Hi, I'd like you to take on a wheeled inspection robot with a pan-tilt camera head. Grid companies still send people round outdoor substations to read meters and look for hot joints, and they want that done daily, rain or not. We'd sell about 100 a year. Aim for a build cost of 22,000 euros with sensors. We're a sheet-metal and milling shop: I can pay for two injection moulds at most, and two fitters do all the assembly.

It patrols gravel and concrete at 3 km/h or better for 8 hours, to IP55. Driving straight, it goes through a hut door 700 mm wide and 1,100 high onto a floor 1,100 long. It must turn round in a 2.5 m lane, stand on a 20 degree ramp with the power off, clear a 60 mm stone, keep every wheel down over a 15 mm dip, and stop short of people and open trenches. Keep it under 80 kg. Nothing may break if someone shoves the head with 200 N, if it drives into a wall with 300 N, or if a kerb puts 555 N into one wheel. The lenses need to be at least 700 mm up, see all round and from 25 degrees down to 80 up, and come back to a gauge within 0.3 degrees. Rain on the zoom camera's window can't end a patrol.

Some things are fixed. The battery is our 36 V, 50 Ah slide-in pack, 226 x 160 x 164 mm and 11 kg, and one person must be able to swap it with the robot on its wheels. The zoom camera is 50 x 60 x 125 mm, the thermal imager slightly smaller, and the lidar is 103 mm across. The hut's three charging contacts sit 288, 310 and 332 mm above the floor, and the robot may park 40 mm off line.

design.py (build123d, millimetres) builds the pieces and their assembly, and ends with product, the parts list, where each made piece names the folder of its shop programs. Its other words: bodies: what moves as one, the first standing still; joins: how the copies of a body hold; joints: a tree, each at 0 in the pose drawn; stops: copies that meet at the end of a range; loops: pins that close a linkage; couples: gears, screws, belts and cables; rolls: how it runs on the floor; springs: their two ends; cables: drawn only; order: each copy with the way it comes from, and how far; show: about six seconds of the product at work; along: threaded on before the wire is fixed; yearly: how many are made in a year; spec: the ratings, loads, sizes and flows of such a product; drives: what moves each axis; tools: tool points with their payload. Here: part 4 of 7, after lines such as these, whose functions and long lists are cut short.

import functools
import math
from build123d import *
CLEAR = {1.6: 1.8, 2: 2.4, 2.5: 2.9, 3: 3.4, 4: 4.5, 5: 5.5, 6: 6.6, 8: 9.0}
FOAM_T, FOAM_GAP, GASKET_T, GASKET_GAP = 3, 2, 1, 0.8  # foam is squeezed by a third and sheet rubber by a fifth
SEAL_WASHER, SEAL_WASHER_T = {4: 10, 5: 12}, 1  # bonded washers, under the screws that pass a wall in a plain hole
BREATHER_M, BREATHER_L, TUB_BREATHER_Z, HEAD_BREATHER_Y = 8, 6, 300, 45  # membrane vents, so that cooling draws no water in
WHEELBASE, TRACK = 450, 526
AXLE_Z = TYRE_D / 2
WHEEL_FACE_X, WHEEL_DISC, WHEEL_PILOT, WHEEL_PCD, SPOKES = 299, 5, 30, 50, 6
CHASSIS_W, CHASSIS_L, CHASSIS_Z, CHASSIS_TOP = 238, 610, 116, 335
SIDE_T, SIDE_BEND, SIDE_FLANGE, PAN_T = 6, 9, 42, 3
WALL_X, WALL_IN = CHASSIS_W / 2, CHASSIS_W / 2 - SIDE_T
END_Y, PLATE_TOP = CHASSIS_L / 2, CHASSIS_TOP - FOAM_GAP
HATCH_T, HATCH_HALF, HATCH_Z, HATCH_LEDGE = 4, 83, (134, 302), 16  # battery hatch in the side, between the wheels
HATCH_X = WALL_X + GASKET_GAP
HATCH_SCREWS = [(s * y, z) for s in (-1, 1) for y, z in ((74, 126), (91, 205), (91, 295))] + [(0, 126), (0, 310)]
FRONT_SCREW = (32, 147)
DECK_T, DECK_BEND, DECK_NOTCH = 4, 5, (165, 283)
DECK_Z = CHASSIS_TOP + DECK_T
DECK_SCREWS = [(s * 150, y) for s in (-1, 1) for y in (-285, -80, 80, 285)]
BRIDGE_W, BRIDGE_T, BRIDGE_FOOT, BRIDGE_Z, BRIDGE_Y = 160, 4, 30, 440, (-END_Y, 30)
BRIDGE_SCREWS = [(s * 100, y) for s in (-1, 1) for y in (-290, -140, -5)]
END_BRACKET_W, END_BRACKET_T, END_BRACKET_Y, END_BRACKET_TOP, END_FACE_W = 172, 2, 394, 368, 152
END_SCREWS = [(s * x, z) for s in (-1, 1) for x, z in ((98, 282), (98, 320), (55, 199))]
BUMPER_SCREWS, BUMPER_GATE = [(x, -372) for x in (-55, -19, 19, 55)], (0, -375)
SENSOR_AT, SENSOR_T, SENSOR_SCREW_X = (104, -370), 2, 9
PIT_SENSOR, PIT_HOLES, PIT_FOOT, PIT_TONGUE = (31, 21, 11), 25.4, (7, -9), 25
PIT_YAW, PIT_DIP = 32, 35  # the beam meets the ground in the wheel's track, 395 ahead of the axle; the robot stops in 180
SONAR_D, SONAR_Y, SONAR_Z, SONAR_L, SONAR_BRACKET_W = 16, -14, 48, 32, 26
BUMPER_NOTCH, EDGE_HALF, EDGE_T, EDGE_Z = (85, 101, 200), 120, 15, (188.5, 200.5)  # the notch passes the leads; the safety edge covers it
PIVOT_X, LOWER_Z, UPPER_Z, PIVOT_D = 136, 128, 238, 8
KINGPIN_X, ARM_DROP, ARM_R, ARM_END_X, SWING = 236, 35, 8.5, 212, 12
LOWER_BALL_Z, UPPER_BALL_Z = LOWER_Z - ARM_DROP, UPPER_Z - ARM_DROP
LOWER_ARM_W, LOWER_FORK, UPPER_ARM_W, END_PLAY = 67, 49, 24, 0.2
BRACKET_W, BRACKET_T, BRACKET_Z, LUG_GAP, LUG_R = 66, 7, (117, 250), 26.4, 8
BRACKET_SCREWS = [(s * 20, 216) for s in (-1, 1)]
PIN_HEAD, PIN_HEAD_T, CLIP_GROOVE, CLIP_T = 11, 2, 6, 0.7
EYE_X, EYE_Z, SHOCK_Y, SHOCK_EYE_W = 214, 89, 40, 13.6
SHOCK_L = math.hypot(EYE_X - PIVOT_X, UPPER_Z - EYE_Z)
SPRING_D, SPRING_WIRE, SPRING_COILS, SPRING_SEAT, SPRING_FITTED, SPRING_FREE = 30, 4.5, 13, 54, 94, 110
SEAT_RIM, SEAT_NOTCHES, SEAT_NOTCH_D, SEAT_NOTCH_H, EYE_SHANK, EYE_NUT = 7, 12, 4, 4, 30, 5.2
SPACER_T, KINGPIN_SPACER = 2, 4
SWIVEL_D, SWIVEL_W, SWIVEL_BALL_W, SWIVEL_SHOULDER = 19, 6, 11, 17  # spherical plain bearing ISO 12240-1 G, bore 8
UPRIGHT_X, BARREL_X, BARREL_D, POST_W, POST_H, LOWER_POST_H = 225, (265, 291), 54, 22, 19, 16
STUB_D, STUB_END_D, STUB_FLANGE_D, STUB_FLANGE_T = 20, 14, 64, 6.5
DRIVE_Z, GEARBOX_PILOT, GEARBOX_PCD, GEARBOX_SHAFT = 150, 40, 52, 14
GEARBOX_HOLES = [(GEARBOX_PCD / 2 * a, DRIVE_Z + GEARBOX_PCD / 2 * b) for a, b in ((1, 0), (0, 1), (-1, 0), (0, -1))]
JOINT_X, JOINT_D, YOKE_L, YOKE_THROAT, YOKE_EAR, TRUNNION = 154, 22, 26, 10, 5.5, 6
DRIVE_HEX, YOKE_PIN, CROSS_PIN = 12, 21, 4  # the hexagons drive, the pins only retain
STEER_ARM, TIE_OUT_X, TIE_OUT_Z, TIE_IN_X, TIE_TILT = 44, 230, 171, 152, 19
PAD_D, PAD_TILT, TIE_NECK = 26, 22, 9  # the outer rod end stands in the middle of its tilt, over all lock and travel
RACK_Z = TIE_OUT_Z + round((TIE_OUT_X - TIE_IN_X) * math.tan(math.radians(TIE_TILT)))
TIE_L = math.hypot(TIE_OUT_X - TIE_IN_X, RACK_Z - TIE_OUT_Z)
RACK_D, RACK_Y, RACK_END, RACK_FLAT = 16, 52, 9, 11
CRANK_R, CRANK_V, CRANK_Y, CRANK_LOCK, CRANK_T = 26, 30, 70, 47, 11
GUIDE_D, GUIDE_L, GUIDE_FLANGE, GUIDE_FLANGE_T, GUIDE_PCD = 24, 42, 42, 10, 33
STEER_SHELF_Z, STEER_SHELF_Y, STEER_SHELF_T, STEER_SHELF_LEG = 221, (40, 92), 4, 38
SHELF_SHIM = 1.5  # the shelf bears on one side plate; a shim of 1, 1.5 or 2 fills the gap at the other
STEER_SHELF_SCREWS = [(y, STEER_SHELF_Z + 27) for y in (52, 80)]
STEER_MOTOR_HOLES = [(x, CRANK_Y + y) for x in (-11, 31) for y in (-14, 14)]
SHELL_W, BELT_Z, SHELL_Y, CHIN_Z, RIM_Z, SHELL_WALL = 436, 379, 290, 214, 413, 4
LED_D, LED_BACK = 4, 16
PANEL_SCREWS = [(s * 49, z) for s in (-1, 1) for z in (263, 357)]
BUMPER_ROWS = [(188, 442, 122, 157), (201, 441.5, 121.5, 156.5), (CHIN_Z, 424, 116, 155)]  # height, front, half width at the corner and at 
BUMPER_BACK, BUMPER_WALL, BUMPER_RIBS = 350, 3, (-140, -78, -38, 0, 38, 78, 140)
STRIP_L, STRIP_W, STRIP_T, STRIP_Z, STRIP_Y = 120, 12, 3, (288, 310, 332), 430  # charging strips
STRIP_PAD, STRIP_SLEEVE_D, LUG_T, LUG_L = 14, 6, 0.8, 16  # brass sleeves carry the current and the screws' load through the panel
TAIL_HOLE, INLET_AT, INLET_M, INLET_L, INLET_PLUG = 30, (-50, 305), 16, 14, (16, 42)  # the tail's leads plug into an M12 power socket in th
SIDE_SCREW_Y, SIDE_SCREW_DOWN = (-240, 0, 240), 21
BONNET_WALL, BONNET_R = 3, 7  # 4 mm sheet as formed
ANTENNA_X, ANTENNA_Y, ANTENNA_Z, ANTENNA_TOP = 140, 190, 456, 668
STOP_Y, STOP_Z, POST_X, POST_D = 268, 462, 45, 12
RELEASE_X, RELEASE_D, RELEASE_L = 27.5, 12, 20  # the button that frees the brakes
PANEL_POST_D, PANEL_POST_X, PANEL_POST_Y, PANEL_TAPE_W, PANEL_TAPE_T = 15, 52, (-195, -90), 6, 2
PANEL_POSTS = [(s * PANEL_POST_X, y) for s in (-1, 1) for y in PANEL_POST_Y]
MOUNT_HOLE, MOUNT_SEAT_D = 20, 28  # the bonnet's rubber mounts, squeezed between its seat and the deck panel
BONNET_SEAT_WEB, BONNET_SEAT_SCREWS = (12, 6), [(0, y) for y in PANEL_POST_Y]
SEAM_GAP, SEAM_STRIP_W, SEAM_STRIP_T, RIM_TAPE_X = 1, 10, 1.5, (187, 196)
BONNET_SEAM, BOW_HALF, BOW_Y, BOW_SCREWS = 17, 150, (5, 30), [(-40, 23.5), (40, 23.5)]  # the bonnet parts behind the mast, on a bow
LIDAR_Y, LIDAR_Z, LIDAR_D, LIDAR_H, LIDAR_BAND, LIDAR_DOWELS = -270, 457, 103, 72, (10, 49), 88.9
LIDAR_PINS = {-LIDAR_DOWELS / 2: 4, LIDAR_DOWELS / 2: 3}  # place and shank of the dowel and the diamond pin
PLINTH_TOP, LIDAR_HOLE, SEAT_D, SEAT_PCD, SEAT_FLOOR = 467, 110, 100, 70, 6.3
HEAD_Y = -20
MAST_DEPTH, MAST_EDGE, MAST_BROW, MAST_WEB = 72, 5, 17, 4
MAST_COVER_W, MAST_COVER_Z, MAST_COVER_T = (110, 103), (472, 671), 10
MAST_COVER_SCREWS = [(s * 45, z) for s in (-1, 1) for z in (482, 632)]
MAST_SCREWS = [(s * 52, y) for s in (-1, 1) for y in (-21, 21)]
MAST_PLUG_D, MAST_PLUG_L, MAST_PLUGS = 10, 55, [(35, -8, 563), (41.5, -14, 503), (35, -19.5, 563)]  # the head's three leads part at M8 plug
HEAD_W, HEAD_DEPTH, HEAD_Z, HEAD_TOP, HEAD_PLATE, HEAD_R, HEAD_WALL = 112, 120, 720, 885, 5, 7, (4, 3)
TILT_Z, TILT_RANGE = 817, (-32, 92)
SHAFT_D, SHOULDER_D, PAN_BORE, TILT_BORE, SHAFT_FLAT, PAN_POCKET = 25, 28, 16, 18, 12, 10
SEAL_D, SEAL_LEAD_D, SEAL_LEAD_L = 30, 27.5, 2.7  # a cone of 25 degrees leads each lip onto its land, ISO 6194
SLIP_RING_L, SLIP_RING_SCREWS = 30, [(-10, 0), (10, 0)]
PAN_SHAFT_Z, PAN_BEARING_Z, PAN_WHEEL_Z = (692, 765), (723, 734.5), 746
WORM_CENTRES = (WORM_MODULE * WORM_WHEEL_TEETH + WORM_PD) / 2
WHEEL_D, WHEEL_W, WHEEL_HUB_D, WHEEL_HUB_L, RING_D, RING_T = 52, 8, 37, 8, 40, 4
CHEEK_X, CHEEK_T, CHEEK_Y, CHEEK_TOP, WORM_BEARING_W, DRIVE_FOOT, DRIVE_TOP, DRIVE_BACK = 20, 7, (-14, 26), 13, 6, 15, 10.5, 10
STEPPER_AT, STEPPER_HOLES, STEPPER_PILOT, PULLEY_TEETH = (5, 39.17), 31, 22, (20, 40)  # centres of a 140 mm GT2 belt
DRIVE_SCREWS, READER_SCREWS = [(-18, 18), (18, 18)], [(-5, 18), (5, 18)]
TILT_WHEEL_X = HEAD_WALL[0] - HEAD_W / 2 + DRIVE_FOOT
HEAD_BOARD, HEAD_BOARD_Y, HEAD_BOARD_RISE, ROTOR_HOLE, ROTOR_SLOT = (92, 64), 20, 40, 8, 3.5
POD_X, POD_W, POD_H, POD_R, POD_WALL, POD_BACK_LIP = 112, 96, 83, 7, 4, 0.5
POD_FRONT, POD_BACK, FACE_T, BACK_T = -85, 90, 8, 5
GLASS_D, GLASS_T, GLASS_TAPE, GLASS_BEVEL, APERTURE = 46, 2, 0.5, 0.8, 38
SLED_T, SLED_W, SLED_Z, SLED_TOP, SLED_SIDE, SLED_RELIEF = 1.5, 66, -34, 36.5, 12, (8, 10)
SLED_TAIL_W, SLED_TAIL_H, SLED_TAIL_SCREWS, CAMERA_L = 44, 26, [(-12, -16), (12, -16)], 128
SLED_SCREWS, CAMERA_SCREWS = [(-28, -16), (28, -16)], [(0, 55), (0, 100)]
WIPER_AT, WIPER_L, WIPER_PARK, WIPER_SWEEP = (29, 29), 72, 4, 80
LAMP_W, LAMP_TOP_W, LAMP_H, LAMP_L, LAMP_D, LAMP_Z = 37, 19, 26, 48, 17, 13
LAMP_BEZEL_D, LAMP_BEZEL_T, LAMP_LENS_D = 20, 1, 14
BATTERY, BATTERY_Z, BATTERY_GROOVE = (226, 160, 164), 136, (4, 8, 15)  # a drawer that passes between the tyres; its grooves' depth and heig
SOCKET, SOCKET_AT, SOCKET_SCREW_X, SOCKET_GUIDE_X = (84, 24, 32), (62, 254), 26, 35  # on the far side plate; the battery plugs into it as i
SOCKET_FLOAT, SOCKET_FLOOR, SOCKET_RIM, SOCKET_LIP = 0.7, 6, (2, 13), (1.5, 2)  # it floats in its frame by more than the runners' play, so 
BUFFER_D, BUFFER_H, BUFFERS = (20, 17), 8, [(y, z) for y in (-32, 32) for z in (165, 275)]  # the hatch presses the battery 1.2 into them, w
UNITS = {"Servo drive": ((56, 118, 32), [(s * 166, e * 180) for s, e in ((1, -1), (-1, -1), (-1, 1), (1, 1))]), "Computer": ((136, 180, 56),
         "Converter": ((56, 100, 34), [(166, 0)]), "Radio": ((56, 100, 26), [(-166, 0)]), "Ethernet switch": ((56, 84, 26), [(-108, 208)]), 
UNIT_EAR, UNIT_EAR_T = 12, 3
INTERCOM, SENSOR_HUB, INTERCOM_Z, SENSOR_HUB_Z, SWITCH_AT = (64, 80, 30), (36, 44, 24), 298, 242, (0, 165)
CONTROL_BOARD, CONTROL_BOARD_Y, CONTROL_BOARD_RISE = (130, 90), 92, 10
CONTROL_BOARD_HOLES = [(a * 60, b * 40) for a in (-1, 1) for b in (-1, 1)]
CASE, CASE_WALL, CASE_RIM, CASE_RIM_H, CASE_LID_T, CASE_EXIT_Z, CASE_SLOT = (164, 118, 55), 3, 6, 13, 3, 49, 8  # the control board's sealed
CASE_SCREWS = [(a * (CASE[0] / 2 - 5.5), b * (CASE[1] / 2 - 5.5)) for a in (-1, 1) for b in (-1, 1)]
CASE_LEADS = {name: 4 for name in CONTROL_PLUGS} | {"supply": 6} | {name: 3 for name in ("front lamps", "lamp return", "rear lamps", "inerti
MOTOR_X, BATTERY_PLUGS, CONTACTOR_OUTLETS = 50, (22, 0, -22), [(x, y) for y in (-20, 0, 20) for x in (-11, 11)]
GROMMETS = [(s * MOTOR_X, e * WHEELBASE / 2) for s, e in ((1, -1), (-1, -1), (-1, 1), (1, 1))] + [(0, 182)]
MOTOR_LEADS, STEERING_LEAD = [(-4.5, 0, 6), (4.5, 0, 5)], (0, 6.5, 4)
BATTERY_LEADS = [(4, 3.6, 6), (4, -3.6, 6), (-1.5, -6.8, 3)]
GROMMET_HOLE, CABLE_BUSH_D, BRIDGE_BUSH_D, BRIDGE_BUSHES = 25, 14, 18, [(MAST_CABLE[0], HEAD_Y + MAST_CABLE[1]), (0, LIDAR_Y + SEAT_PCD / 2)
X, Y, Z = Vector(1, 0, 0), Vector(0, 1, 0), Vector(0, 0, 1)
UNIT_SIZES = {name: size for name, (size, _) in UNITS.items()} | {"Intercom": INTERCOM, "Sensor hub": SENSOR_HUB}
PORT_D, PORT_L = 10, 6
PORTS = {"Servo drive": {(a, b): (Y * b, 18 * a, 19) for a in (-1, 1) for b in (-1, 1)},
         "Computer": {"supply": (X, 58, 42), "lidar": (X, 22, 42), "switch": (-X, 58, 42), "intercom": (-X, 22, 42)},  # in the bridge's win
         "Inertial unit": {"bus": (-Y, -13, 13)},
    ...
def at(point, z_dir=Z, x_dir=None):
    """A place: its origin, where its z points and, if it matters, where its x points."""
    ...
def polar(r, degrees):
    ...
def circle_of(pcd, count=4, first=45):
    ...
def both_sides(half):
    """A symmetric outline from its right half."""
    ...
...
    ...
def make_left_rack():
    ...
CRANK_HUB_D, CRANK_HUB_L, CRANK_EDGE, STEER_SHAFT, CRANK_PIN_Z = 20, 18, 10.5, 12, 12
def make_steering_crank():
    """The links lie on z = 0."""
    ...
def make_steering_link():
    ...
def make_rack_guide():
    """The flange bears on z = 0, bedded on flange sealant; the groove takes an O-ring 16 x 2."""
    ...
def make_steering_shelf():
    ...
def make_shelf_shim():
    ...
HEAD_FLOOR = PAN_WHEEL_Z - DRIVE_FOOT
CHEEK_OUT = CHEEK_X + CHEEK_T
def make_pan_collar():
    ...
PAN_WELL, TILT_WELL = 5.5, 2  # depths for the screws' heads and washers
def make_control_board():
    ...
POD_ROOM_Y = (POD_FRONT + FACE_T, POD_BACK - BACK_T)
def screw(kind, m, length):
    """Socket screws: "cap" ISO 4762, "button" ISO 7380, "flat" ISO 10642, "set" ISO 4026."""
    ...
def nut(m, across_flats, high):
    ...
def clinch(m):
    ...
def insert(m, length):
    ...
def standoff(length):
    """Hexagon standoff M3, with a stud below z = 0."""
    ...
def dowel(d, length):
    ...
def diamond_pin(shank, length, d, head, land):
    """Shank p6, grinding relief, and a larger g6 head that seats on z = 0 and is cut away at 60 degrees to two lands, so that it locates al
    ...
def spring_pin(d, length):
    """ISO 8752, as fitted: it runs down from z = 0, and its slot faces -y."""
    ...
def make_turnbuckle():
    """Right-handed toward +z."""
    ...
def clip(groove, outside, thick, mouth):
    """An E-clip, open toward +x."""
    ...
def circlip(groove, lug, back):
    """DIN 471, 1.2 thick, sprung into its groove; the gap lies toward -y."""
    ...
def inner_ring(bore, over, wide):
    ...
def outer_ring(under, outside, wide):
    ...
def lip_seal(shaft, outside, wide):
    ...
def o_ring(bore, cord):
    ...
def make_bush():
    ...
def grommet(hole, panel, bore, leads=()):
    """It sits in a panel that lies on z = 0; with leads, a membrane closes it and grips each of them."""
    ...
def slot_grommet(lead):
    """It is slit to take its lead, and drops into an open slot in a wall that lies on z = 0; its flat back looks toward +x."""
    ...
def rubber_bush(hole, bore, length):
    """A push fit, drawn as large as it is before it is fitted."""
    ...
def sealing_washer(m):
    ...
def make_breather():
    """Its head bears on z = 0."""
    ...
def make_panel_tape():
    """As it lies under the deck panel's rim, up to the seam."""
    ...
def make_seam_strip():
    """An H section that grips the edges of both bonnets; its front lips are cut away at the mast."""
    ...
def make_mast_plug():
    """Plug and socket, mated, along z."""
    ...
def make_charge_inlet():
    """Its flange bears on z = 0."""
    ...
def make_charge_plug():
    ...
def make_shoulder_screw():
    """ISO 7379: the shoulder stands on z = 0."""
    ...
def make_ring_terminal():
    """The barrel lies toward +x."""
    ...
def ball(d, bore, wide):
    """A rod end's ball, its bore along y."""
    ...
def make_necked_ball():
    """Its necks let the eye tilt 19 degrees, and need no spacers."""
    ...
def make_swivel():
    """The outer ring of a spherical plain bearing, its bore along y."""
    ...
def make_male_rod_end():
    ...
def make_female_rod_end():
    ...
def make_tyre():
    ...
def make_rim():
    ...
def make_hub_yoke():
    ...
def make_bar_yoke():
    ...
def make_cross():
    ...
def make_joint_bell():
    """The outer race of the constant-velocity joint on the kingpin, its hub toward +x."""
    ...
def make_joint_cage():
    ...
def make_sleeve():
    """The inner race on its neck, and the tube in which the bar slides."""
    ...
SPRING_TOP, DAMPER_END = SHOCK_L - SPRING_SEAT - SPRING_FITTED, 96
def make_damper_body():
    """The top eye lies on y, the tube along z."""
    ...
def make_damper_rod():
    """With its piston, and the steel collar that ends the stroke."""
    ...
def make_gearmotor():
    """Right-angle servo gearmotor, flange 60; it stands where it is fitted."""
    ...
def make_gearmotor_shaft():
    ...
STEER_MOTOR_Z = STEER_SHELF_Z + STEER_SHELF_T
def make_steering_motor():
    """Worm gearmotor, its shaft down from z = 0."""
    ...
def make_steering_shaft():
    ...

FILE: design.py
def make_stepper():
    """NEMA 17, 42 x 34; the flange lies on z = 0."""
    half, corner = 21.15, 4.5
    with BuildPart() as case:
        add([prism(both_sides([(half - corner, -half), (half, corner - half), (half, half - corner), (half - corner, half)]), Plane.XY, -34, 0), rod(STEPPER_PILOT, Z * 0, Z * 2)])
        drill(5.06, 22, [(0, 0, 2)])
        drill(3, 4.5, [(x, y, 0) for x, y in circle_of(STEPPER_HOLES * math.sqrt(2))])
    return case.part


def pulley_pitch(teeth):
    return teeth * 2 / math.pi


def pulley(teeth, bore, flange, hub):
    """GT2, 6 mm belt: hub from z = 0, then the toothed band between two flanges."""
    with BuildPart() as part:
        add(stepped([(hub, 0, 7), (flange + 0.01, 7, 8), (pulley_pitch(teeth) - 0.51, 8, 15), (flange, 15, 16)], [(bore, 0, 16)], lead=0))
        drill(1.1, 7, [(x, y, 8) for x, y in circle_of(pulley_pitch(teeth) - 0.9, teeth)], Z)
        drill(3, hub, [(0, 0, 3.5)], Y)
    return part.part


def make_belt():
    """GT2, drawn without its teeth: the worm's pulley at the origin, the stepper's on x."""
    centres, (small, large) = math.hypot(*STEPPER_AT), (pulley_pitch(n) / 2 for n in PULLEY_TEETH)
    lean = math.degrees(math.acos((large - small) / centres))
    def loop(out):
        a, b = polar(large + out, lean), Vector(centres, 0) + Vector(*polar(small + out, lean))
        return Wire([Edge.make_three_point_arc(a, (-large - out, 0), (a[0], -a[1])), Edge.make_line((a[0], -a[1]), (b.X, -b.Y)), Edge.make_three_point_arc((b.X, -b.Y), (centres + small + out, 0), b), Edge.make_line(b, a)])
    return Solid.extrude(Face(loop(0.38), [loop(-0.25)]), Z * 6)


def make_encoder_reader():
    with BuildPart() as reader:
        add(prism(rectangle(-10, 10, RING_D / 2 + 0.6 - WORM_CENTRES, CHEEK_Y[1] - 2, 2), Plane.XY, DRIVE_TOP, DRIVE_TOP + 6))
        countersink(3, 6, [(x, y, DRIVE_TOP + 6) for x, y in READER_SCREWS])
    return reader.part


def make_slip_ring():
    with BuildPart() as case:
        add(stepped([(PAN_BORE - 0.5, -SLIP_RING_L, 0), (SHAFT_D, 0, 2)], [(4, -SLIP_RING_L, -12), (6.1, -12, 2)], lead=0))
        drill(CLEAR[2], 2, [(x, y, 2) for x, y in SLIP_RING_SCREWS])
    return case.part


def camera(width, top, lens, start):
    """A camera block on the sled, in the sled's coordinates."""
    floor = SLED_Z + SLED_T
    with BuildPart() as block:
        add([prism(rectangle(-width / 2, width / 2, floor, top, 3), Plane.XZ, -CAMERA_L, -start), rod(lens, Y * 3, Y * start)])
        drill(lens - 8, 2, [(0, 3, 0)], Y)
        drill(3, 6, [(x, y, floor) for x, y in CAMERA_SCREWS], Z)
    return block.part


def make_wiper_motor():
    """12 x 10 gearmotor with an encoder; the flange lies on z = 0."""
    with BuildPart() as case:
        add([prism(rectangle(-5, 5, -6, 6), Plane.XY, -12, 0), prism(rectangle(-5, 5, -6, 6, 3), Plane.XY, -33, -12), rod(4, Z * 0, Z * 0.7)])
        drill(3.06, 8.7, [(0, 0, 0.7)])
        drill(1.6, 2.5, [(0, s * 4.5, 0) for s in (-1, 1)])
    return case.part


def make_lidar_base():
    with BuildPart() as base:
        add(stepped([(LIDAR_D, 0, LIDAR_BAND[0])]))
        drill(6.35, 7.1, [(0, 0, 0)], Z)  # 1/4-20
        drill(4.05, 6, [(s * LIDAR_DOWELS / 2, 0, 0) for s in (-1, 1)], Z)
    return base.part


def make_lidar_cap():
    with BuildPart() as cap:
        add(rod(LIDAR_D + 0.6, Z * LIDAR_BAND[1], Z * LIDAR_H))
        fillet(cap.edges().group_by(Axis.Z)[-1], 3)
    return cap.part


def make_antenna_base():
    return turned([(0, -12), (6, -12), (6, 0), (12.5, 0), (13, 8), (10, 14), (10.5, 15), (10.5, 18), (2.5, 18), (2.5, 10), (0, 10)])


def make_antenna_whip():
    """A wire with two loading coils of three turns, between its foot and its tip."""
    top, wire, coil, pitch = ANTENNA_TOP - ANTENNA_Z, 2.2, 3.8, 6
    helix = Edge.make_helix(pitch, 3 * pitch, coil)
    turns = Solid.sweep(Face(Wire.make_circle(wire / 2, Plane(helix @ 0, z_dir=helix % 0))), Wire([helix]), is_frenet=True)
    link = prism([(-1.3, -5), (1.3, -5), (coil + 1.4, -1), (coil + 1.4, 1.5), (coil - 1.4, 1.5), (-1.3, -2)], Plane.XZ, -1.3, 1.3)
    with BuildPart() as whip:
        add(turned([(0, 11), (2.5, 11), (2.5, 18), (6.5, 18), (6.5, 24), (5, 25), (4.5, 38), (2.2, 52), (0, 52)]))
        for start, low in ((51, 62), (84, 150)):
            add([rod(wire, Z * start, Z * (low - 4)), Pos(0, 0, low) * link, Pos(0, 0, low) * turns, Pos(0, 0, low + 3 * pitch) * Rot(180, 0, 0) * link])
        add([rod(wire, Z * 172, Z * (top - 5)), stepped([(4.6, top - 13, top)], lead=0.8)])
    return whip.part


BATTERY_DOCK = at((-WALL_IN, *SOCKET_AT), -X, Z)


def make_battery():
    """It stands where it is fitted: a grip behind the hatch, a groove along each side, and at the far end two tapered guide pins that enter before the contacts."""
    (long, wide, high), (tall, thick, deep), (groove, low, top) = BATTERY, SOCKET, BATTERY_GROOVE
    half, middle, face = wide / 2, BATTERY_Z + high / 2, BATTERY_DOCK * Pos(0, 0, -deep - 1)
    with BuildPart() as pack:
        add(prism(rectangle(HATCH_X - long, HATCH_X, -half, half, 8), Plane.XY, BATTERY_Z, BATTERY_Z + high))
        add([prism(rectangle(s * (half - groove), s * half, BATTERY_Z + low, BATTERY_Z + top), Plane.YZ, -long, long) for s in (-1, 1)], mode=Mode.SUBTRACT)
        add(prism(rectangle(-50, 50, middle - 32, middle + 32, 8), Plane.YZ, HATCH_X - 30, HATCH_X), mode=Mode.SUBTRACT)
        add(rod(10, (HATCH_X - 6, -51, middle), (HATCH_X - 6, 51, middle)))
        add(face * prism(rectangle(-tall / 2 - 4, tall, -thick / 2 - 4, thick, 3), Plane.XY, 0, deep), mode=Mode.SUBTRACT)
        add([face * Pos(x, 0) * stepped([(8, -1, 14)], lead=1) for x in BATTERY_PLUGS])  # charge and signal contacts, minus, plus
        add([face * Pos(s * SOCKET_GUIDE_X, 0) * turned([(0, -1), (3, -1), (3, 18), (1, 24), (0, 24)]) for s in (-1, 1)])
    return pack.part


def socket_outline(grow=0.0):
    w, d = SOCKET[0] / 2 + grow, SOCKET[1] / 2 + grow
    return rectangle(-w, w, -d, d, 3 + grow)


def make_socket_frame():
    """It hangs under z = 0; its lip lies in the socket's groove."""
    (wall, high), (reach, thick) = SOCKET_RIM, SOCKET_LIP
    with BuildPart() as frame:
        add(prism(socket_outline(SOCKET_FLOAT + wall), Plane.XY, -high, 0))
        add([prism(socket_outline(SOCKET_FLOAT), Plane.XY, thick - high, -SOCKET_FLOOR), prism(socket_outline(-reach), Plane.XY, -high, thick - high)], mode=Mode.SUBTRACT)
        drill(4, SOCKET_FLOOR, [(x, y, 0) for x, y in SOCKET_SCREWS])
    return frame.part


def make_battery_socket():
    """In its frame's coordinates."""
    (_, d, h), (reach, thick), lip = SOCKET, SOCKET_LIP, -SOCKET_RIM[1]
    with BuildPart() as socket:
        add([prism(socket_outline(), Plane.XY, -h, lip - 0.1), prism(socket_outline(-reach - SOCKET_FLOAT), Plane.XY, -h, -SOCKET_FLOOR), prism(socket_outline(), Plane.XY, lip + thick + 0.1, -SOCKET_FLOOR)])
        add([rod(16, (x, d / 2, 10 - h), (x, d / 2 + 6, 10 - h)) for x in BATTERY_PLUGS])
        drill(8.06, 16, [(x, 0, -h) for x in BATTERY_PLUGS], Z)
        add([Pos(s * SOCKET_GUIDE_X, 0, -h) * turned([(0, 0), (4.5, 0), (3.05, 2), (3.05, 25), (0, 25)]) for s in (-1, 1)], mode=Mode.SUBTRACT)
    return socket.part


def port(name, role):
    """The mouth of one of a unit's sockets, and the way out of it."""
    (w, d, h), (out, u, v) = UNIT_SIZES[name], PORTS[name][role]
    return (Vector(u, v, h) if out.Z else Vector(u, out.Y * d / 2, v) if out.Y else Vector(out.X * w / 2, u, v)) + out * PORT_L, out


def unit(name, fins=0):
    """A closed electrical unit on z = 0, with an ear at each end."""
    w, d, h = size = UNIT_SIZES[name]
    with BuildPart() as box:
        add([prism(rectangle(-w / 2, w / 2, -d / 2, d / 2, 3), Plane.XY, 0, h), prism(rectangle(-w / 2, w / 2, -d / 2 - UNIT_EAR, d / 2 + UNIT_EAR, 3), Plane.XY, 0, UNIT_EAR_T)])
        for k in range(fins):
            x = (k + 1) * w / (fins + 1) - w / 2
            add(prism(rectangle(x - 2, x + 2, -d, d), Plane.XY, h - 6, h), mode=Mode.SUBTRACT)
        add([rod(PORT_D, mouth, mouth - out * (PORT_L + 7)) for role in PORTS[name] for mouth, out in [port(name, role)]])
        drill(CLEAR[4], UNIT_EAR_T, [(0, s * ears(size), 0) for s in (-1, 1)], Z)
    return box.part


def make_pit_sensor():
    """It lies on z = 0 and looks along +y."""
    wide, long, thick = PIT_SENSOR
    with BuildPart() as sensor:
        add(prism(rectangle(-wide / 2, wide / 2, -long / 2, long / 2, 1), Plane.XY, 0, thick))
        drill(7, 0.5, [(s * 5, long / 2, thick / 2) for s in (-1, 1)], -Y)
        drill(3.2, thick, [(x, y, 0) for x, y in PIT_SCREWS], Z)
    return sensor.part


def make_obstacle_sensor():
    """Its head bears on z = 0."""
    return stepped([(SONAR_D, -SONAR_L, 0), (SONAR_D + 3, 0, 8)])


def make_safety_edge():
    """As it lies on the bumper's lower band."""
    front = BUMPER_ROWS[0][1]
    with BuildPart() as edge:
        add(prism(rectangle(-EDGE_HALF, EDGE_HALF, *EDGE_Z, 2), Plane.XZ, front - 12, front + 2 * EDGE_T))
        add(Pos(0, -EDGE_T) * bumper_body(), mode=Mode.INTERSECT)
        add(bumper_body(), mode=Mode.SUBTRACT)
    return edge.part


def make_stop_button():
    return turned([(0, -47), (15, -47), (15, -20), (11, -20), (11, 0), (14.75, 0), (14.75, 11), (8, 11), (8, 20), (0, 20)]).cut(turned([(11, -48), (16, -48), (16, -19), (11, -19)]))


def make_stop_head():
    return turned([(0, 20), (15, 20), (15, 35), (11, 39), (0, 39)])


def make_release_button():
    return stepped([(RELEASE_D, -RELEASE_L, 0), (RELEASE_D + 2, 0, 2), (8, 2, 3.5)])


def make_spot_lamp():
    """Its bezel bears on z = 0."""
    return stepped([(LAMP_D - 0.06, -14, 0), (LAMP_BEZEL_D, 0, LAMP_BEZEL_T), (LAMP_LENS_D, LAMP_BEZEL_T, LAMP_BEZEL_T + 0.6)], lead=0.3)


def make_main_switch():
    return turned([(0, -38), (11, -38), (11, 0), (15, 0), (15, 8), (0, 8)]).fuse(prism(rectangle(-3, 3, -14, 14, 2), Plane.XY, 8, 22))


# ---------------------------------------------------------------- Places

HERE = Location()
ENDS = [HERE, Rot(0, 0, 180)]  # front, rear
AXLES = [end * Pos(0, -WHEELBASE / 2, 0) for end in ENDS]
# Each corner's place, and the side of its axle on which the coil-over stands: front right, front left, rear left, rear right
CORNERS = [(Pos(0, e * WHEELBASE / 2, 0) * Rot(0, 0, 90 - 90 * s), e * s) for s, e in ((1, -1), (-1, -1), (-1, 1), (1, 1))]
HEAD = Pos(0, HEAD_Y, 0)
WORM_DRIVES = [HEAD * at((0, -WORM_CENTRES, PAN_WHEEL_Z), Z, -X), HEAD * at((TILT_WHEEL_X, 0, TILT_Z + WORM_CENTRES), X, Y)]  # pan, tilt
TILT_ENDS = [HEAD * at((0, 0, TILT_Z), X * s, Y * s) for s in (-1, 1)]
PODS = [HEAD * Pos(s * POD_X, 0, TILT_Z) for s in (-1, 1)]  # thermal, zoom
FACES = [pod * at((0, POD_ROOM_Y[0], 0), -Y) for pod in PODS]
SLEDS = [pod * Pos(0, POD_ROOM_Y[0], 0) for pod in PODS]
LAMP = PODS[1] * Pos(0, POD_FRONT, POD_H / 2)
WIPER = FACES[1] * Pos(*WIPER_AT, FACE_T) * Rot(0, 0, 180 - WIPER_PARK)
MAST_SIDES = [HEAD * end * Pos(0, MAST_COVER_T - MAST_DEPTH / 2, 0) for end in ENDS]
CONTROL = Pos(0, CONTROL_BOARD_Y, DECK_Z)
CONTROL_BOARD_Z, CASE_LID_Z = CASE_WALL + CONTROL_BOARD_RISE, CASE[2] + FOAM_GAP
HEAD_BOARD_Z = HEAD_FLOOR + HEAD_BOARD_RISE
WALL_UNITS = {name: at((0, -END_Y, z), -Y, Z) for name, z in (("Intercom", INTERCOM_Z), ("Sensor hub", SENSOR_HUB_Z))}
HATCH, DOOR = at((HATCH_X, 0, 0), X, Y), HEAD * at((0, HEAD_DEPTH / 2 + GASKET_GAP, 0), Y, -X)
INLET = at((INLET_AT[0], END_Y, INLET_AT[1]), Y)
SONARS = {s: Pos(s * SENSOR_AT[0], SENSOR_AT[1], CHIN_Z) for s in (1, -1)}
PITS = {s: place * Pos(0, 0, -BUMPER_WALL) * Rot(0, 0, s * PIT_YAW) for s, place in SONARS.items()}

INNER_JOINT, OUTER_JOINT = Vector(JOINT_X, 0, DRIVE_Z), Vector(KINGPIN_X, 0, AXLE_Z)
SHAFT_WAY = (OUTER_JOINT - INNER_JOINT).normalized()
SHAFT_UP = SHAFT_WAY.cross(Y)
SHOCK_WAY = Vector(EYE_X - PIVOT_X, 0, EYE_Z - UPPER_Z).normalized()
TIE_WAY = Vector(TIE_OUT_X - TIE_IN_X, 0, TIE_OUT_Z - RACK_Z).normalized()
BALLS = [at((KINGPIN_X, 0, z), X, Y) for z in (LOWER_BALL_Z, UPPER_BALL_Z)]
ON_AXLE = at((0, 0, AXLE_Z), X, Y)


def shock(h, along=0.0):
    return at(Vector(PIVOT_X, h * SHOCK_Y, UPPER_Z) + SHOCK_WAY * along, SHOCK_WAY, Y.cross(SHOCK_WAY))


def tie_outer(h):
    return Vector(TIE_OUT_X, -h * STEER_ARM, TIE_OUT_Z)


def tie_inner(h):
    return Vector(TIE_IN_X, -h * STEER_ARM, RACK_Z)


def tie_ends(h):
    return [at(tie_outer(h), TIE_WAY, Y), at(tie_inner(h), -TIE_WAY, TIE_WAY.cross(Y))]


def link_pins(h):
    """On the crank and on the rack."""
    x, y = CRANK_PINS[0]
    return [Vector(x, -h * (CRANK_Y + y), RACK_Z), Vector(RACK_IN_X, -h * RACK_Y, RACK_Z)]


def on_track_rod(h, along):
    return at(tie_inner(h) + TIE_WAY * along, TIE_WAY)


def on_bonnet(x, y):
    """A place on the bonnet's top, square to it."""
    top = crown().faces().filter_by(GeomType.BSPLINE).sort_by(Axis.Z)[-1]
    p, normal = top.find_intersection_points(Axis((x, y, 0), Z))[0]
    return at(p, normal * math.copysign(1, normal.Z))


def case_exits(d):
    return [CONTROL * at(place, -out, Z) for name, size in CASE_LEADS.items() if size == d for place, out in [case_exit(name)]]


def copies(piece, frames, places=(HERE,)):
    return [frame * place * piece for frame in frames for place in places]


def on_corners(piece, places):
    """places: a list, or a function of the corner's hand that gives one."""
    return [corner * place * piece for corner, h in CORNERS for place in (places(h) if callable(places) else places)]


def heads(points, z, up=Z):
    return [at((x, y, z), up) for x, y in points]


if __name__ == "__main__":
    e_clip = clip(CLIP_GROOVE, 12, CLIP_T, 5.2)
    ball_8, ball_6, eye_6 = ball(15.88, 8, 12), ball(12.7, 6, 9), make_female_rod_end()
    clinch_nut, day_lamps = clinch(5), (make_day_lamp_right(), make_day_lamp_left())
    head_inner, head_outer, head_seal = inner_ring(SHAFT_D, 28.8, 7), outer_ring(28.8, 37, 7), lip_seal(SEAL_D, 37, 5)
    hub_bearings, worm_bearings = [Pos(0, 0, x) for x in (BARREL_X[0], BARREL_X[1] - 12)], [at((s * (CHEEK_OUT - WORM_BEARING_W), 0, 0), X * s) for s in (-1, 1)]
    on_stepper, on_worm = at((CHEEK_X, *STEPPER_AT), X, -Z), at((0, 0, 0), X, -Z)
    side_screws = [at(SIDE_FACE.from_local_coords((y, -SIDE_SCREW_DOWN)), SIDE_OUT) for y in SIDE_SCREW_Y]
    strip_backs = [at((x, STRIP_PAD - STRIP_Y, z), Y, -X) for x, z in STRIP_SCREWS]
    on_washer, runner_heads, socket_heads = [Pos(0, 0, SEAL_WASHER_T)], heads(FLOOR_SCREWS, CHASSIS_Z, -Z), [BATTERY_DOCK * p for p in heads(SOCKET_SCREWS, SIDE_T)]
    shelf_heads = [corner * at((WALL_X, -h * y, z), X) for corner, h in CORNERS for y, z in STEER_SHELF_SCREWS]
    pan_heads, tilt_heads = ([drive * p for p in heads(DRIVE_SCREWS, z, -Z)] for drive, z in zip(WORM_DRIVES, (HEAD_Z + PAN_WELL - PAN_WHEEL_Z, TILT_WELL - DRIVE_FOOT - HEAD_WALL[0])))
    glass = rod(GLASS_D, Z * 0, Z * GLASS_T)
    assembly = Compound(children=[
        HERE * make_chassis_pan(),  # Chassis pan
        ENDS[1] * make_side_plate(),  # Side plate
        HERE * make_hatch_side_plate(),  # Hatch side plate
        *copies(clinch_nut, ENDS, [at((x, PAN_T - END_Y, z), Y) for x, z in END_SCREWS]),  # Pan nut
        at((FRONT_SCREW[0], PAN_T - END_Y, FRONT_SCREW[1]), Y) * clinch_nut,  # Earth nut
        at((FRONT_SCREW[0], -END_Y, FRONT_SCREW[1]), -Y) * screw("button", 5, 10),  # Earth screw
        at((SWITCH_AT[0], END_Y, SWITCH_AT[1]), Y) * make_main_switch(),  # Main switch
        at((SWITCH_AT[0], END_Y - PAN_T, SWITCH_AT[1]), -Y) * nut(22, 27, 5),  # Main switch nut
        *copies(clinch(4), [at((x, e * (END_Y - PAN_T), z), -Y * e) for x, e, z in WALL_UNIT_SCREWS]),  # Wall unit nut
        WALL_UNITS["Intercom"] * unit("Intercom", 7),  # Intercom
        *copies(unit("Sensor hub"), ENDS, [WALL_UNITS["Sensor hub"]]),  # Sensor hub
        *copies(screw("button", 4, 8), [at((x, e * (END_Y + UNIT_EAR_T), z), Y * e) for x, e, z in WALL_UNIT_SCREWS]),  # Wall unit screw
        *copies(make_battery_runner(), ENDS, [Pos(0, BATTERY[1] / 2, FLOOR_Z)]),  # Battery runner
        *copies(sealing_washer(5), runner_heads),  # Runner washer
        *copies(screw("button", 5, 14), runner_heads, on_washer),  # Runner screw
        HATCH * make_battery_hatch(),  # Battery hatch
        HATCH * Pos(0, 0, -GASKET_GAP) * make_hatch_gasket(),  # Hatch gasket
        *copies(screw("button", 5, 10), [HATCH], heads(HATCH_SCREWS, HATCH_T)),  # Hatch screw
        HERE * make_battery(),  # Battery
        BATTERY_DOCK * make_battery_socket(),  # Battery socket
        BATTERY_DOCK * make_socket_frame(),  # Socket frame
        *copies(sealing_washer(4), socket_heads),  # Socket washer
        *copies(screw("button", 4, 12), socket_heads, on_washer),  # Socket screw
        *copies(Solid.make_cone(BUFFER_D[0] / 2, BUFFER_D[1] / 2, BUFFER_H), [at((-WALL_IN, y, z), X) for y, z in BUFFERS]),  # Battery buffer

        at((-WALL_X, 0, TUB_BREATHER_Z), -X) * make_breather(),  # Tub breather
        INLET * make_charge_inlet(),  # Charge inlet
        INLET * at((0, 0, -PAN_T), -Z) * nut(INLET_M, 19, 4),  # Charge inlet nut
        INLET * make_charge_plug(),  # Charge plug

        *on_corners(make_gearmotor(), [HERE]),  # Wheel gearmotor
        *on_corners(make_gearmotor_shaft(), [HERE]),  # Gearmotor shaft
        *on_corners(make_suspension_bracket(), [HERE]),  # Suspension bracket
        *on_corners(lip_seal(GEARBOX_SHAFT, 24, 7), [at((WALL_X, 0, DRIVE_Z), X)]),  # Drive seal
        *on_corners(screw("button", 5, 20), [at((BRACKET_X, y, z), X) for y, z in GEARBOX_HOLES]),  # Gearbox screw
        *on_corners(screw("button", 5, 14), [at((BRACKET_X, y, z), X) for y, z in BRACKET_SCREWS]),  # Bracket screw
        *on_corners(make_hub_yoke(), [at(INNER_JOINT, Z, -X)]),  # Hub yoke
        *on_corners(make_cross(), [at(INNER_JOINT, SHAFT_UP, SHAFT_WAY)]),  # Joint cross
        *on_corners(make_bar_yoke(), [at(INNER_JOINT, Y, SHAFT_WAY)]),  # Half-shaft bar
        *on_corners(make_sleeve(), [at(OUTER_JOINT, Y, -SHAFT_WAY)]),  # Half-shaft sleeve
        *on_corners(make_joint_cage(), [at(OUTER_JOINT, SHAFT_UP, SHAFT_WAY)]),  # Joint cage
        *on_corners(make_joint_bell(), [Pos(OUTER_JOINT)]),  # Joint bell
        *on_corners(spring_pin(CROSS_PIN, 20), [at((JOINT_X - YOKE_PIN, 10, DRIVE_Z), Y), at((KINGPIN_X + YOKE_PIN, 10, AXLE_Z), Y)]),  # Yoke pin
        *copies(make_right_upright(), [corner for corner, h in CORNERS if h < 0]),  # Right upright
        *copies(make_left_upright(), [corner for corner, h in CORNERS if h > 0]),  # Left upright
        *on_corners(outer_ring(27, 42, 12), [ON_AXLE * p for p in hub_bearings]),  # Hub bearing outer
        *on_corners(inner_ring(STUB_D, 27, 12), [ON_AXLE * p for p in hub_bearings]),  # Hub bearing inner
        *on_corners(make_bearing_spacer(), [ON_AXLE * Pos(0, 0, BARREL_X[0] + 12)]),  # Bearing spacer
        *on_corners(make_stub_axle(), [ON_AXLE]),  # Stub axle
        *on_corners(circlip(19, 4, 2.6), [ON_AXLE * Pos(0, 0, BARREL_X[0] - 1.2)]),  # Hub circlip
        *on_corners(make_rim(), [ON_AXLE * Pos(0, 0, TRACK / 2)]),  # Rim
        *on_corners(make_tyre(), [ON_AXLE * Pos(0, 0, TRACK / 2)]),  # Tyre
        *on_corners(screw("button", 6, 12), [ON_AXLE * p for p in heads(circle_of(WHEEL_PCD), WHEEL_FACE_X + WHEEL_DISC)]),  # Wheel bolt
        *on_corners(make_lower_arm(), [HERE]),  # Lower arm
        *on_corners(make_upper_arm(), [HERE]),  # Upper arm
        *on_corners(make_bush(), [at((PIVOT_X, s * y, z), Y * s * way) for y, z, way in ((LOWER_FORK / 2, LOWER_Z, 1), (UPPER_ARM_W / 2, UPPER_Z, -1)) for s in (-1, 1)]),  # Pivot bush
        *on_corners(make_lower_pin(), lambda h: [at((PIVOT_X, h * LOWER_GRIP / 2, LOWER_Z), -Y * h)]),  # Lower pin
        *on_corners(make_upper_pin(), lambda h: [at((PIVOT_X, h * (UPPER_GRIP - BRACKET_W / 2), UPPER_Z), -Y * h)]),  # Upper pin
        *on_corners(e_clip, lambda h: [at((PIVOT_X, -h * y, z), -Y * h, -X) for y, z in ((LOWER_GRIP / 2, LOWER_Z), (BRACKET_W / 2, UPPER_Z))]),  # Pin clip
        *on_corners(make_swivel(), BALLS[:1]),  # Swivel bearing
        *on_corners(ball(16, 8, SWIVEL_BALL_W), BALLS[:1]),  # Swivel ball
        *on_corners(make_male_rod_end(), BALLS[1:]),  # Ball joint
        *on_corners(ball_8, BALLS[1:]),  # Ball joint ball
        *on_corners(nut(8, 13, 4), [at((ARM_END_X, 0, UPPER_BALL_Z), X)]),  # Jam nut
        *on_corners(make_kingpin_spacer(), [at((KINGPIN_X, 0, z + s * wide / 2), Z * s) for z, wide in ((LOWER_BALL_Z, SWIVEL_BALL_W), (UPPER_BALL_Z, 12)) for s in (-1, 1)]),  # Kingpin spacer
        *on_corners(screw("cap", 8, 35), [at((KINGPIN_X, 0, 2 * LOWER_BALL_Z - LOWER_POST), -Z), Pos(KINGPIN_X, 0, 2 * UPPER_BALL_Z - UPPER_POST)]),  # Kingpin bolt
        *on_corners(make_damper_body(), lambda h: [shock(h)]),  # Damper
        *on_corners(make_damper_rod(), lambda h: [shock(h)]),  # Damper rod
        *on_corners(make_spring(), lambda h: [shock(h, SPRING_TOP)]),  # Spring
        *on_corners(make_spring_seat(), lambda h: [shock(h, SHOCK_L - SPRING_SEAT)]),  # Spring seat
        *on_corners(nut(6, 10, EYE_NUT), lambda h: [shock(h, SHOCK_L - EYE_SHANK - EYE_NUT)]),  # Damper lock nut
        *on_corners(eye_6, lambda h: [shock(h, SHOCK_L)]),  # Damper eye
        *on_corners(ball_6, lambda h: [shock(h, SHOCK_L)]),  # Damper eye ball
        *on_corners(make_eye_spacer(), lambda h: [at((EYE_X, h * LOWER_ARM_W / 2, EYE_Z), Y * h)]),  # Eye spacer
        *on_corners(screw("cap", 6, 25), lambda h: [at((EYE_X, h * (SHOCK_Y + 4.5 + SPACER_T), EYE_Z), Y * h), at(tie_outer(h) - TIE_UP * TIE_NECK, -TIE_UP)]),  # Eye bolt
        *on_corners(make_eye_spacer(), lambda h: [at((EYE_X, h * (SHOCK_Y + 4.5), EYE_Z), Y * h)]),  # Bolt head spacer
        *on_corners(eye_6, lambda h: tie_ends(h)[:1]),  # Track rod end
        *on_corners(make_necked_ball(), lambda h: [at(tie_outer(h), TIE_UP.cross(-Y), Y)]),  # Track rod ball
        *on_corners(eye_6, lambda h: tie_ends(h)[1:]),  # Rack rod end
        *on_corners(ball_6, lambda h: tie_ends(h)[1:]),  # Rack rod ball
        *on_corners(make_turnbuckle(), lambda h: [on_track_rod(h, TIE_L / 2)]),  # Turnbuckle
        *on_corners(nut(6, 10, 3), lambda h: [on_track_rod(h, TIE_L - 33)]),  # Track rod nut
        *on_corners(nut(6, 10, 3), lambda h: [on_track_rod(h, 30)]),  # Left-hand nut
        *on_corners(screw("cap", 6, 20), lambda h: [at(tie_inner(h) + Y * h * 4.5, Y * h)]),  # Rack bolt
        *on_corners(make_rack_guide(), lambda h: [at((WALL_IN, -h * RACK_Y, RACK_Z), X, Z)]),  # Rack guide
        *on_corners(o_ring(RACK_D, 2), lambda h: [at((WALL_IN - 2.35, -h * RACK_Y, RACK_Z), X)]),  # Rack seal
        *on_corners(screw("button", 4, 16), lambda h: [at((WALL_X, -h * RACK_Y, RACK_Z + s * GUIDE_PCD / 2), X) for s in (-1, 1)]),  # Guide screw
        *copies(sealing_washer(5), shelf_heads),  # Shelf washer
        *copies(screw("button", 5, 16), shelf_heads, on_washer),  # Shelf screw
        *copies(clinch_nut, AXLES, [at((x - s * STEER_SHELF_T, y, z), -X * s) for s, x in ((1, WALL_IN - SHELF_SHIM), (-1, -WALL_IN)) for y, z in STEER_SHELF_SCREWS]),  # Shelf nut
        *copies(make_shelf_shim(), AXLES, [at((WALL_IN - SHELF_SHIM, 0, 0), X, Y)]),  # Shelf shim
        *copies(make_right_rack(), [corner for corner, h in CORNERS if h < 0], [Pos(0, RACK_Y, RACK_Z)]),  # Right rack
        *copies(make_left_rack(), [corner for corner, h in CORNERS if h > 0], [Pos(0, -RACK_Y, RACK_Z)]),  # Left rack
        *on_corners(make_steering_link(), lambda h: [at(link_pins(h)[0], Z, link_pins(h)[1] - link_pins(h)[0])]),  # Steering link
        *on_corners(make_shoulder_screw(), lambda h: [Pos(p) for p in link_pins(h)]),  # Link screw
        *copies(make_steering_crank(), AXLES, [Pos(0, CRANK_Y, RACK_Z)]),  # Steering crank
        *copies(spring_pin(CROSS_PIN, 20), AXLES, [at((0, CRANK_Y + 10, RACK_Z + CRANK_PIN_Z), Y, Z)]),  # Crank pin
        *copies(make_steering_shelf(), AXLES),  # Steering shelf
        *copies(make_steering_motor(), AXLES, [Pos(0, CRANK_Y, STEER_MOTOR_Z)]),  # Steering motor
        *copies(make_steering_shaft(), AXLES, [Pos(0, CRANK_Y, STEER_MOTOR_Z)]),  # Steering motor shaft
        *copies(screw("button", 4, 12), AXLES, heads(STEER_MOTOR_HOLES, STEER_SHELF_Z, -Z)),  # Steering motor screw

        HERE * make_deck(),  # Deck
        Pos(0, 0, CHASSIS_TOP - FOAM_T) * make_deck_gasket(),  # Deck gasket
        *copies(make_eye_spacer(), heads(DECK_SCREWS, PLATE_TOP)),  # Deck spacer
        *copies(screw("button", 5, 12), heads(DECK_SCREWS, DECK_Z)),  # Deck screw
        *copies(clinch_nut, heads(BRIDGE_SCREWS, CHASSIS_TOP, -Z)),  # Deck nut
        *copies(grommet(GROMMET_HOLE, DECK_T, 19, [*MOTOR_LEADS, STEERING_LEAD]), [c for c, _ in CORNERS[::2]], [Pos(MOTOR_X, 0, CHASSIS_TOP)]),  # Steering entry
        *copies(grommet(GROMMET_HOLE, DECK_T, 19, MOTOR_LEADS), [c for c, _ in CORNERS[1::2]], [Pos(MOTOR_X, 0, CHASSIS_TOP)]),  # Motor entry
        Pos(*GROMMETS[4], CHASSIS_TOP) * grommet(GROMMET_HOLE, DECK_T, 19, BATTERY_LEADS),  # Battery entry
        *copies(unit("Servo drive", 5), heads(UNITS["Servo drive"][1], DECK_Z)),  # Servo drive
        *copies(unit("Computer", 14), heads(UNITS["Computer"][1], DECK_Z)),  # Computer
        *copies(unit("Inertial unit"), heads(UNITS["Inertial unit"][1], DECK_Z)),  # Inertial unit
        *copies(unit("Converter", 6), heads(UNITS["Converter"][1], DECK_Z)),  # Converter
        *copies(unit("Radio"), heads(UNITS["Radio"][1], DECK_Z)),  # Radio
        *copies(unit("Ethernet switch"), heads(UNITS["Ethernet switch"][1], DECK_Z)),  # Ethernet switch
        *copies(unit("Contactor"), heads(UNITS["Contactor"][1], DECK_Z)),  # Contactor
        *copies(screw("button", 4, 8), heads(UNIT_SCREWS, DECK_Z + UNIT_EAR_T)),  # Unit screw
        CONTROL * make_board_case(),  # Board case
        *copies(insert(3, 5), [CONTROL], heads(CASE_SCREWS, CASE[2])),  # Case insert
        *copies(slot_grommet(3), case_exits(3)),  # Small grommet
        *copies(slot_grommet(4), case_exits(4)),  # Middle grommet
        *copies(slot_grommet(6), case_exits(6)),  # Large grommet
        *copies(standoff(CONTROL_BOARD_RISE), [CONTROL], heads(CONTROL_BOARD_HOLES, CASE_WALL)),  # Control board standoff
        CONTROL * Pos(0, 0, CONTROL_BOARD_Z) * make_control_board(),  # Control board
        *copies(screw("button", 3, 6), [CONTROL], heads(CONTROL_BOARD_HOLES, CONTROL_BOARD_Z + 1.6)),  # Control board screw
        CONTROL * Pos(0, 0, CASE_LID_Z - FOAM_T) * make_case_gasket(),  # Case gasket
        CONTROL * Pos(0, 0, CASE_LID_Z) * make_case_lid(),  # Case lid
        *copies(screw("button", 3, 10), [CONTROL], heads(CASE_SCREWS, CASE_LID_Z + CASE_LID_T)),  # Case screw
        *copies(make_bonnet_post(), [Pos(s * POST_X, STOP_Y, DECK_Z) for s in (-1, 1)]),  # Bonnet post
        *copies(screw("button", 5, 14), [at((s * POST_X, STOP_Y, z), up) for z, up in ((CHASSIS_TOP, -Z), (STOP_Z, Z)) for s in (-1, 1)]),  # Post screw
        HERE * make_sensor_bridge(),  # Sensor bridge
        *copies(screw("button", 5, 12), heads(BRIDGE_SCREWS, DECK_Z + BRIDGE_T)),  # Bridge screw
        *copies(rubber_bush(BRIDGE_BUSH_D, 15, BRIDGE_T), heads(BRIDGE_BUSHES, BRIDGE_Z - BRIDGE_T)),  # Bridge bush
        Pos(0, LIDAR_Y, BRIDGE_Z) * make_lidar_seat(),  # Lidar seat
        *copies(screw("button", 5, 12), [Pos(0, LIDAR_Y)], heads(circle_of(SEAT_PCD), BRIDGE_Z - BRIDGE_T, -Z)),  # Seat screw
        Pos(-LIDAR_DOWELS / 2, LIDAR_Y, LIDAR_Z - 8) * dowel(4, 12),  # Lidar dowel
        Pos(LIDAR_DOWELS / 2, LIDAR_Y, LIDAR_Z) * diamond_pin(LIDAR_PINS[LIDAR_DOWELS / 2], 8, 4, 5.5, 1),  # Diamond pin
        at((0, LIDAR_Y, LIDAR_Z - SEAT_FLOOR), -Z) * screw("cap", 6.35, 12.7),  # Lidar screw
        Pos(0, LIDAR_Y, LIDAR_Z) * make_lidar_base(),  # Lidar base
        Pos(0, LIDAR_Y, LIDAR_Z) * rod(LIDAR_D - 0.6, Z * LIDAR_BAND[0], Z * LIDAR_BAND[1]),  # Lidar window
        Pos(0, LIDAR_Y, LIDAR_Z) * make_lidar_cap(),  # Lidar cap
        HEAD * make_mast(),  # Mast
        *copies(screw("cap", 6, 16), [HEAD], heads(MAST_SCREWS, BRIDGE_Z - BRIDGE_T, -Z)),  # Mast screw
        *copies(make_mast_plug(), [HEAD * Pos(p) for p in MAST_PLUGS]),  # Mast plug
        *copies(make_mast_cover(), MAST_SIDES),  # Mast cover
        *copies(make_mast_gasket(), MAST_SIDES, [at((0, FOAM_T - FOAM_GAP, 0), -Y)]),  # Mast gasket
        *copies(screw("cap", 4, 12), MAST_SIDES, [at((x, 4 - MAST_COVER_T, z), -Y) for x, z in MAST_COVER_SCREWS]),  # Mast cover screw

        *copies(make_end_bracket(), ENDS),  # End bracket
        *copies(clinch_nut, ENDS, [at((x, END_BRACKET_T - END_BRACKET_Y, z), Y) for x, z in PANEL_SCREWS] + heads(BUMPER_SCREWS, CHIN_Z + END_BRACKET_T)),  # Bracket nut
        *copies(screw("button", 5, 10), ENDS, [at((x, -END_Y - END_BRACKET_T, z), -Y) for x, z in END_SCREWS]),  # End bracket screw
        at((0, END_BRACKET_Y - END_BRACKET_T, STRIP_Z[1]), Y) * grommet(TAIL_HOLE, END_BRACKET_T, TAIL_HOLE - 6),  # Tail grommet
        *copies(make_end_shell(), ENDS),  # End shell
        ENDS[1] * make_tail_fin_right(),  # Tail fin right
        ENDS[1] * make_tail_fin_left(),  # Tail fin left
        HERE * make_front_panel(),  # Front panel
        ENDS[1] * make_charging_panel(),  # Charging panel
        *copies(screw("cap", 5, 10), ENDS, [at((x, -END_BRACKET_Y - SHELL_WALL, z), -Y) for x, z in PANEL_SCREWS]),  # Panel screw
        *copies(make_charging_strip(), ENDS[1:], [at((0, -STRIP_Y, z), -Y) for z in STRIP_Z]),  # Charging strip
        *copies(screw("flat", 3, 25), ENDS[1:], [at((x, -STRIP_Y - STRIP_T, z), -Y) for x, z in STRIP_SCREWS]),  # Strip screw
        *copies(spacer(STRIP_SLEEVE_D, 3.2, STRIP_PAD), ENDS[1:], [p * Pos(0, 0, -STRIP_PAD) for p in strip_backs]),  # Strip sleeve
        *copies(spacer(9, 3.2, LUG_T), ENDS[1:], strip_backs[:3]),  # Strip washer
        *copies(make_ring_terminal(), ENDS[1:], strip_backs[3:]),  # Ring terminal
        *copies(nut(3, 5.5, 4), ENDS[1:], [p * Pos(0, 0, LUG_T) for p in strip_backs]),  # Strip nut
        *copies(make_bumper(), ENDS),  # Bumper
        *copies(spacer(15, 5.3, 1), ENDS, heads(BUMPER_SCREWS, CHIN_Z - BUMPER_WALL, -Z)),  # Bumper washer
        *copies(screw("button", 5, 10), ENDS, heads(BUMPER_SCREWS, CHIN_Z - BUMPER_WALL - 1, -Z)),  # Bumper screw
        *copies(make_safety_edge(), ENDS),  # Safety edge
        *copies(make_pit_bracket(), ENDS, PITS.values()),  # Pit bracket
        *copies(make_pit_sensor(), ENDS, [p * PIT_SEAT for p in PITS.values()]),  # Pit sensor
        *copies(screw("button", 3, 14), ENDS, [p * PIT_SEAT * head for p in PITS.values() for head in heads(PIT_SCREWS, PIT_SENSOR[2])]),  # Pit sensor screw
        *copies(make_obstacle_bracket(), ENDS, SONARS.values()),  # Obstacle bracket
        *copies(screw("button", 3, 8), ENDS, [p * head for p in PITS.values() for head in heads(SENSOR_SCREWS, BUMPER_WALL + SENSOR_T)]),  # Sensor bracket screw
        *copies(make_obstacle_sensor(), ENDS, [p * at((0, SONAR_Y, SONAR_Z), -Y) for p in SONARS.values()]),  # Obstacle sensor
        *copies(nut(SONAR_D, 19, 4), ENDS, [p * at((0, SONAR_Y + SENSOR_T, SONAR_Z), Y) for p in SONARS.values()]),  # Obstacle sensor nut
        HERE * day_lamps[0],  # Day lamp right
        HERE * day_lamps[1],  # Day lamp left
        ENDS[1] * day_lamps[0],  # Tail lamp left
        ENDS[1] * day_lamps[1],  # Tail lamp right
        *copies(make_fang_lamp_right(), ENDS),  # Low lamp right
        *copies(make_fang_lamp_left(), ENDS),  # Low lamp left
        *copies(make_lamp_glass_right(), ENDS),  # Lamp glass right
        *copies(make_lamp_glass_left(), ENDS),  # Lamp glass left
        *copies(make_brow_trim(), ENDS),  # Brow trim
        *copies(stepped([(LED_D, -9, 0)]), ENDS, [at((x, nose_y(x, z) + LED_BACK, z), Y) for x, z in LAMP_LEADS]),  # Lamp LED
        *copies(make_side_panel(), ENDS),  # Side panel
        *copies(screw("button", 4, 8), ENDS, side_screws),  # Side panel screw
        *copies(prism(rectangle(*RIM_TAPE_X, -SIDE_HALF, SIDE_HALF), Plane.XY, 0, FOAM_T), ENDS, [Pos(0, 0, RIM_Z - FOAM_GAP)]),  # Rim tape
        HERE * make_bonnet_seat(),  # Bonnet seat
        *copies(screw("cap", 4, 12), heads(BONNET_SEAT_SCREWS, BRIDGE_Z + BONNET_SEAT_WEB[1])),  # Bonnet seat screw
        HERE * make_bonnet_bow(),  # Bonnet bow
        *copies(screw("cap", 4, 12), heads(BOW_SCREWS, BRIDGE_Z + 8)),  # Bow screw
        HERE * make_bonnet(),  # Bonnet
        HERE * make_rear_bonnet(),  # Rear bonnet
        *copies(grommet(MOUNT_HOLE, BONNET_WALL, PANEL_POST_D), [on_bonnet(x, y) for x, y in PANEL_POSTS], [Pos(0, 0, -BONNET_WALL)]),  # Bonnet mount
        HERE * make_seam_strip(),  # Seam strip
        HERE * make_deck_panel(),  # Deck panel
        HERE * make_panel_tape(),  # Panel tape
        *copies(screw("cap", 4, 12), heads(PANEL_POSTS, BRIDGE_Z + 6)),  # Deck panel screw
        *copies(make_antenna_base(), [Pos(s * ANTENNA_X, ANTENNA_Y, ANTENNA_Z) for s in (-1, 1)]),  # Antenna base
        *copies(make_antenna_whip(), [Pos(s * ANTENNA_X, ANTENNA_Y, ANTENNA_Z) for s in (-1, 1)]),  # Antenna whip
        *copies(nut(12, 15, 3), [at((s * ANTENNA_X, ANTENNA_Y, ANTENNA_Z - BONNET_WALL), -Z) for s in (-1, 1)]),  # Antenna nut
        Pos(0, STOP_Y, STOP_Z) * make_stop_button(),  # Stop button
        Pos(0, STOP_Y, STOP_Z) * make_stop_head(),  # Stop button head
        at((0, STOP_Y, STOP_Z - BONNET_WALL), -Z) * nut(22, 27, 5),  # Stop button nut
        Pos(RELEASE_X, STOP_Y, STOP_Z) * make_release_button(),  # Brake release button
        at((RELEASE_X, STOP_Y, STOP_Z - BONNET_WALL), -Z, Y) * nut(RELEASE_D, 15, 3),  # Brake release nut

        HEAD * make_pan_collar(),  # Pan collar
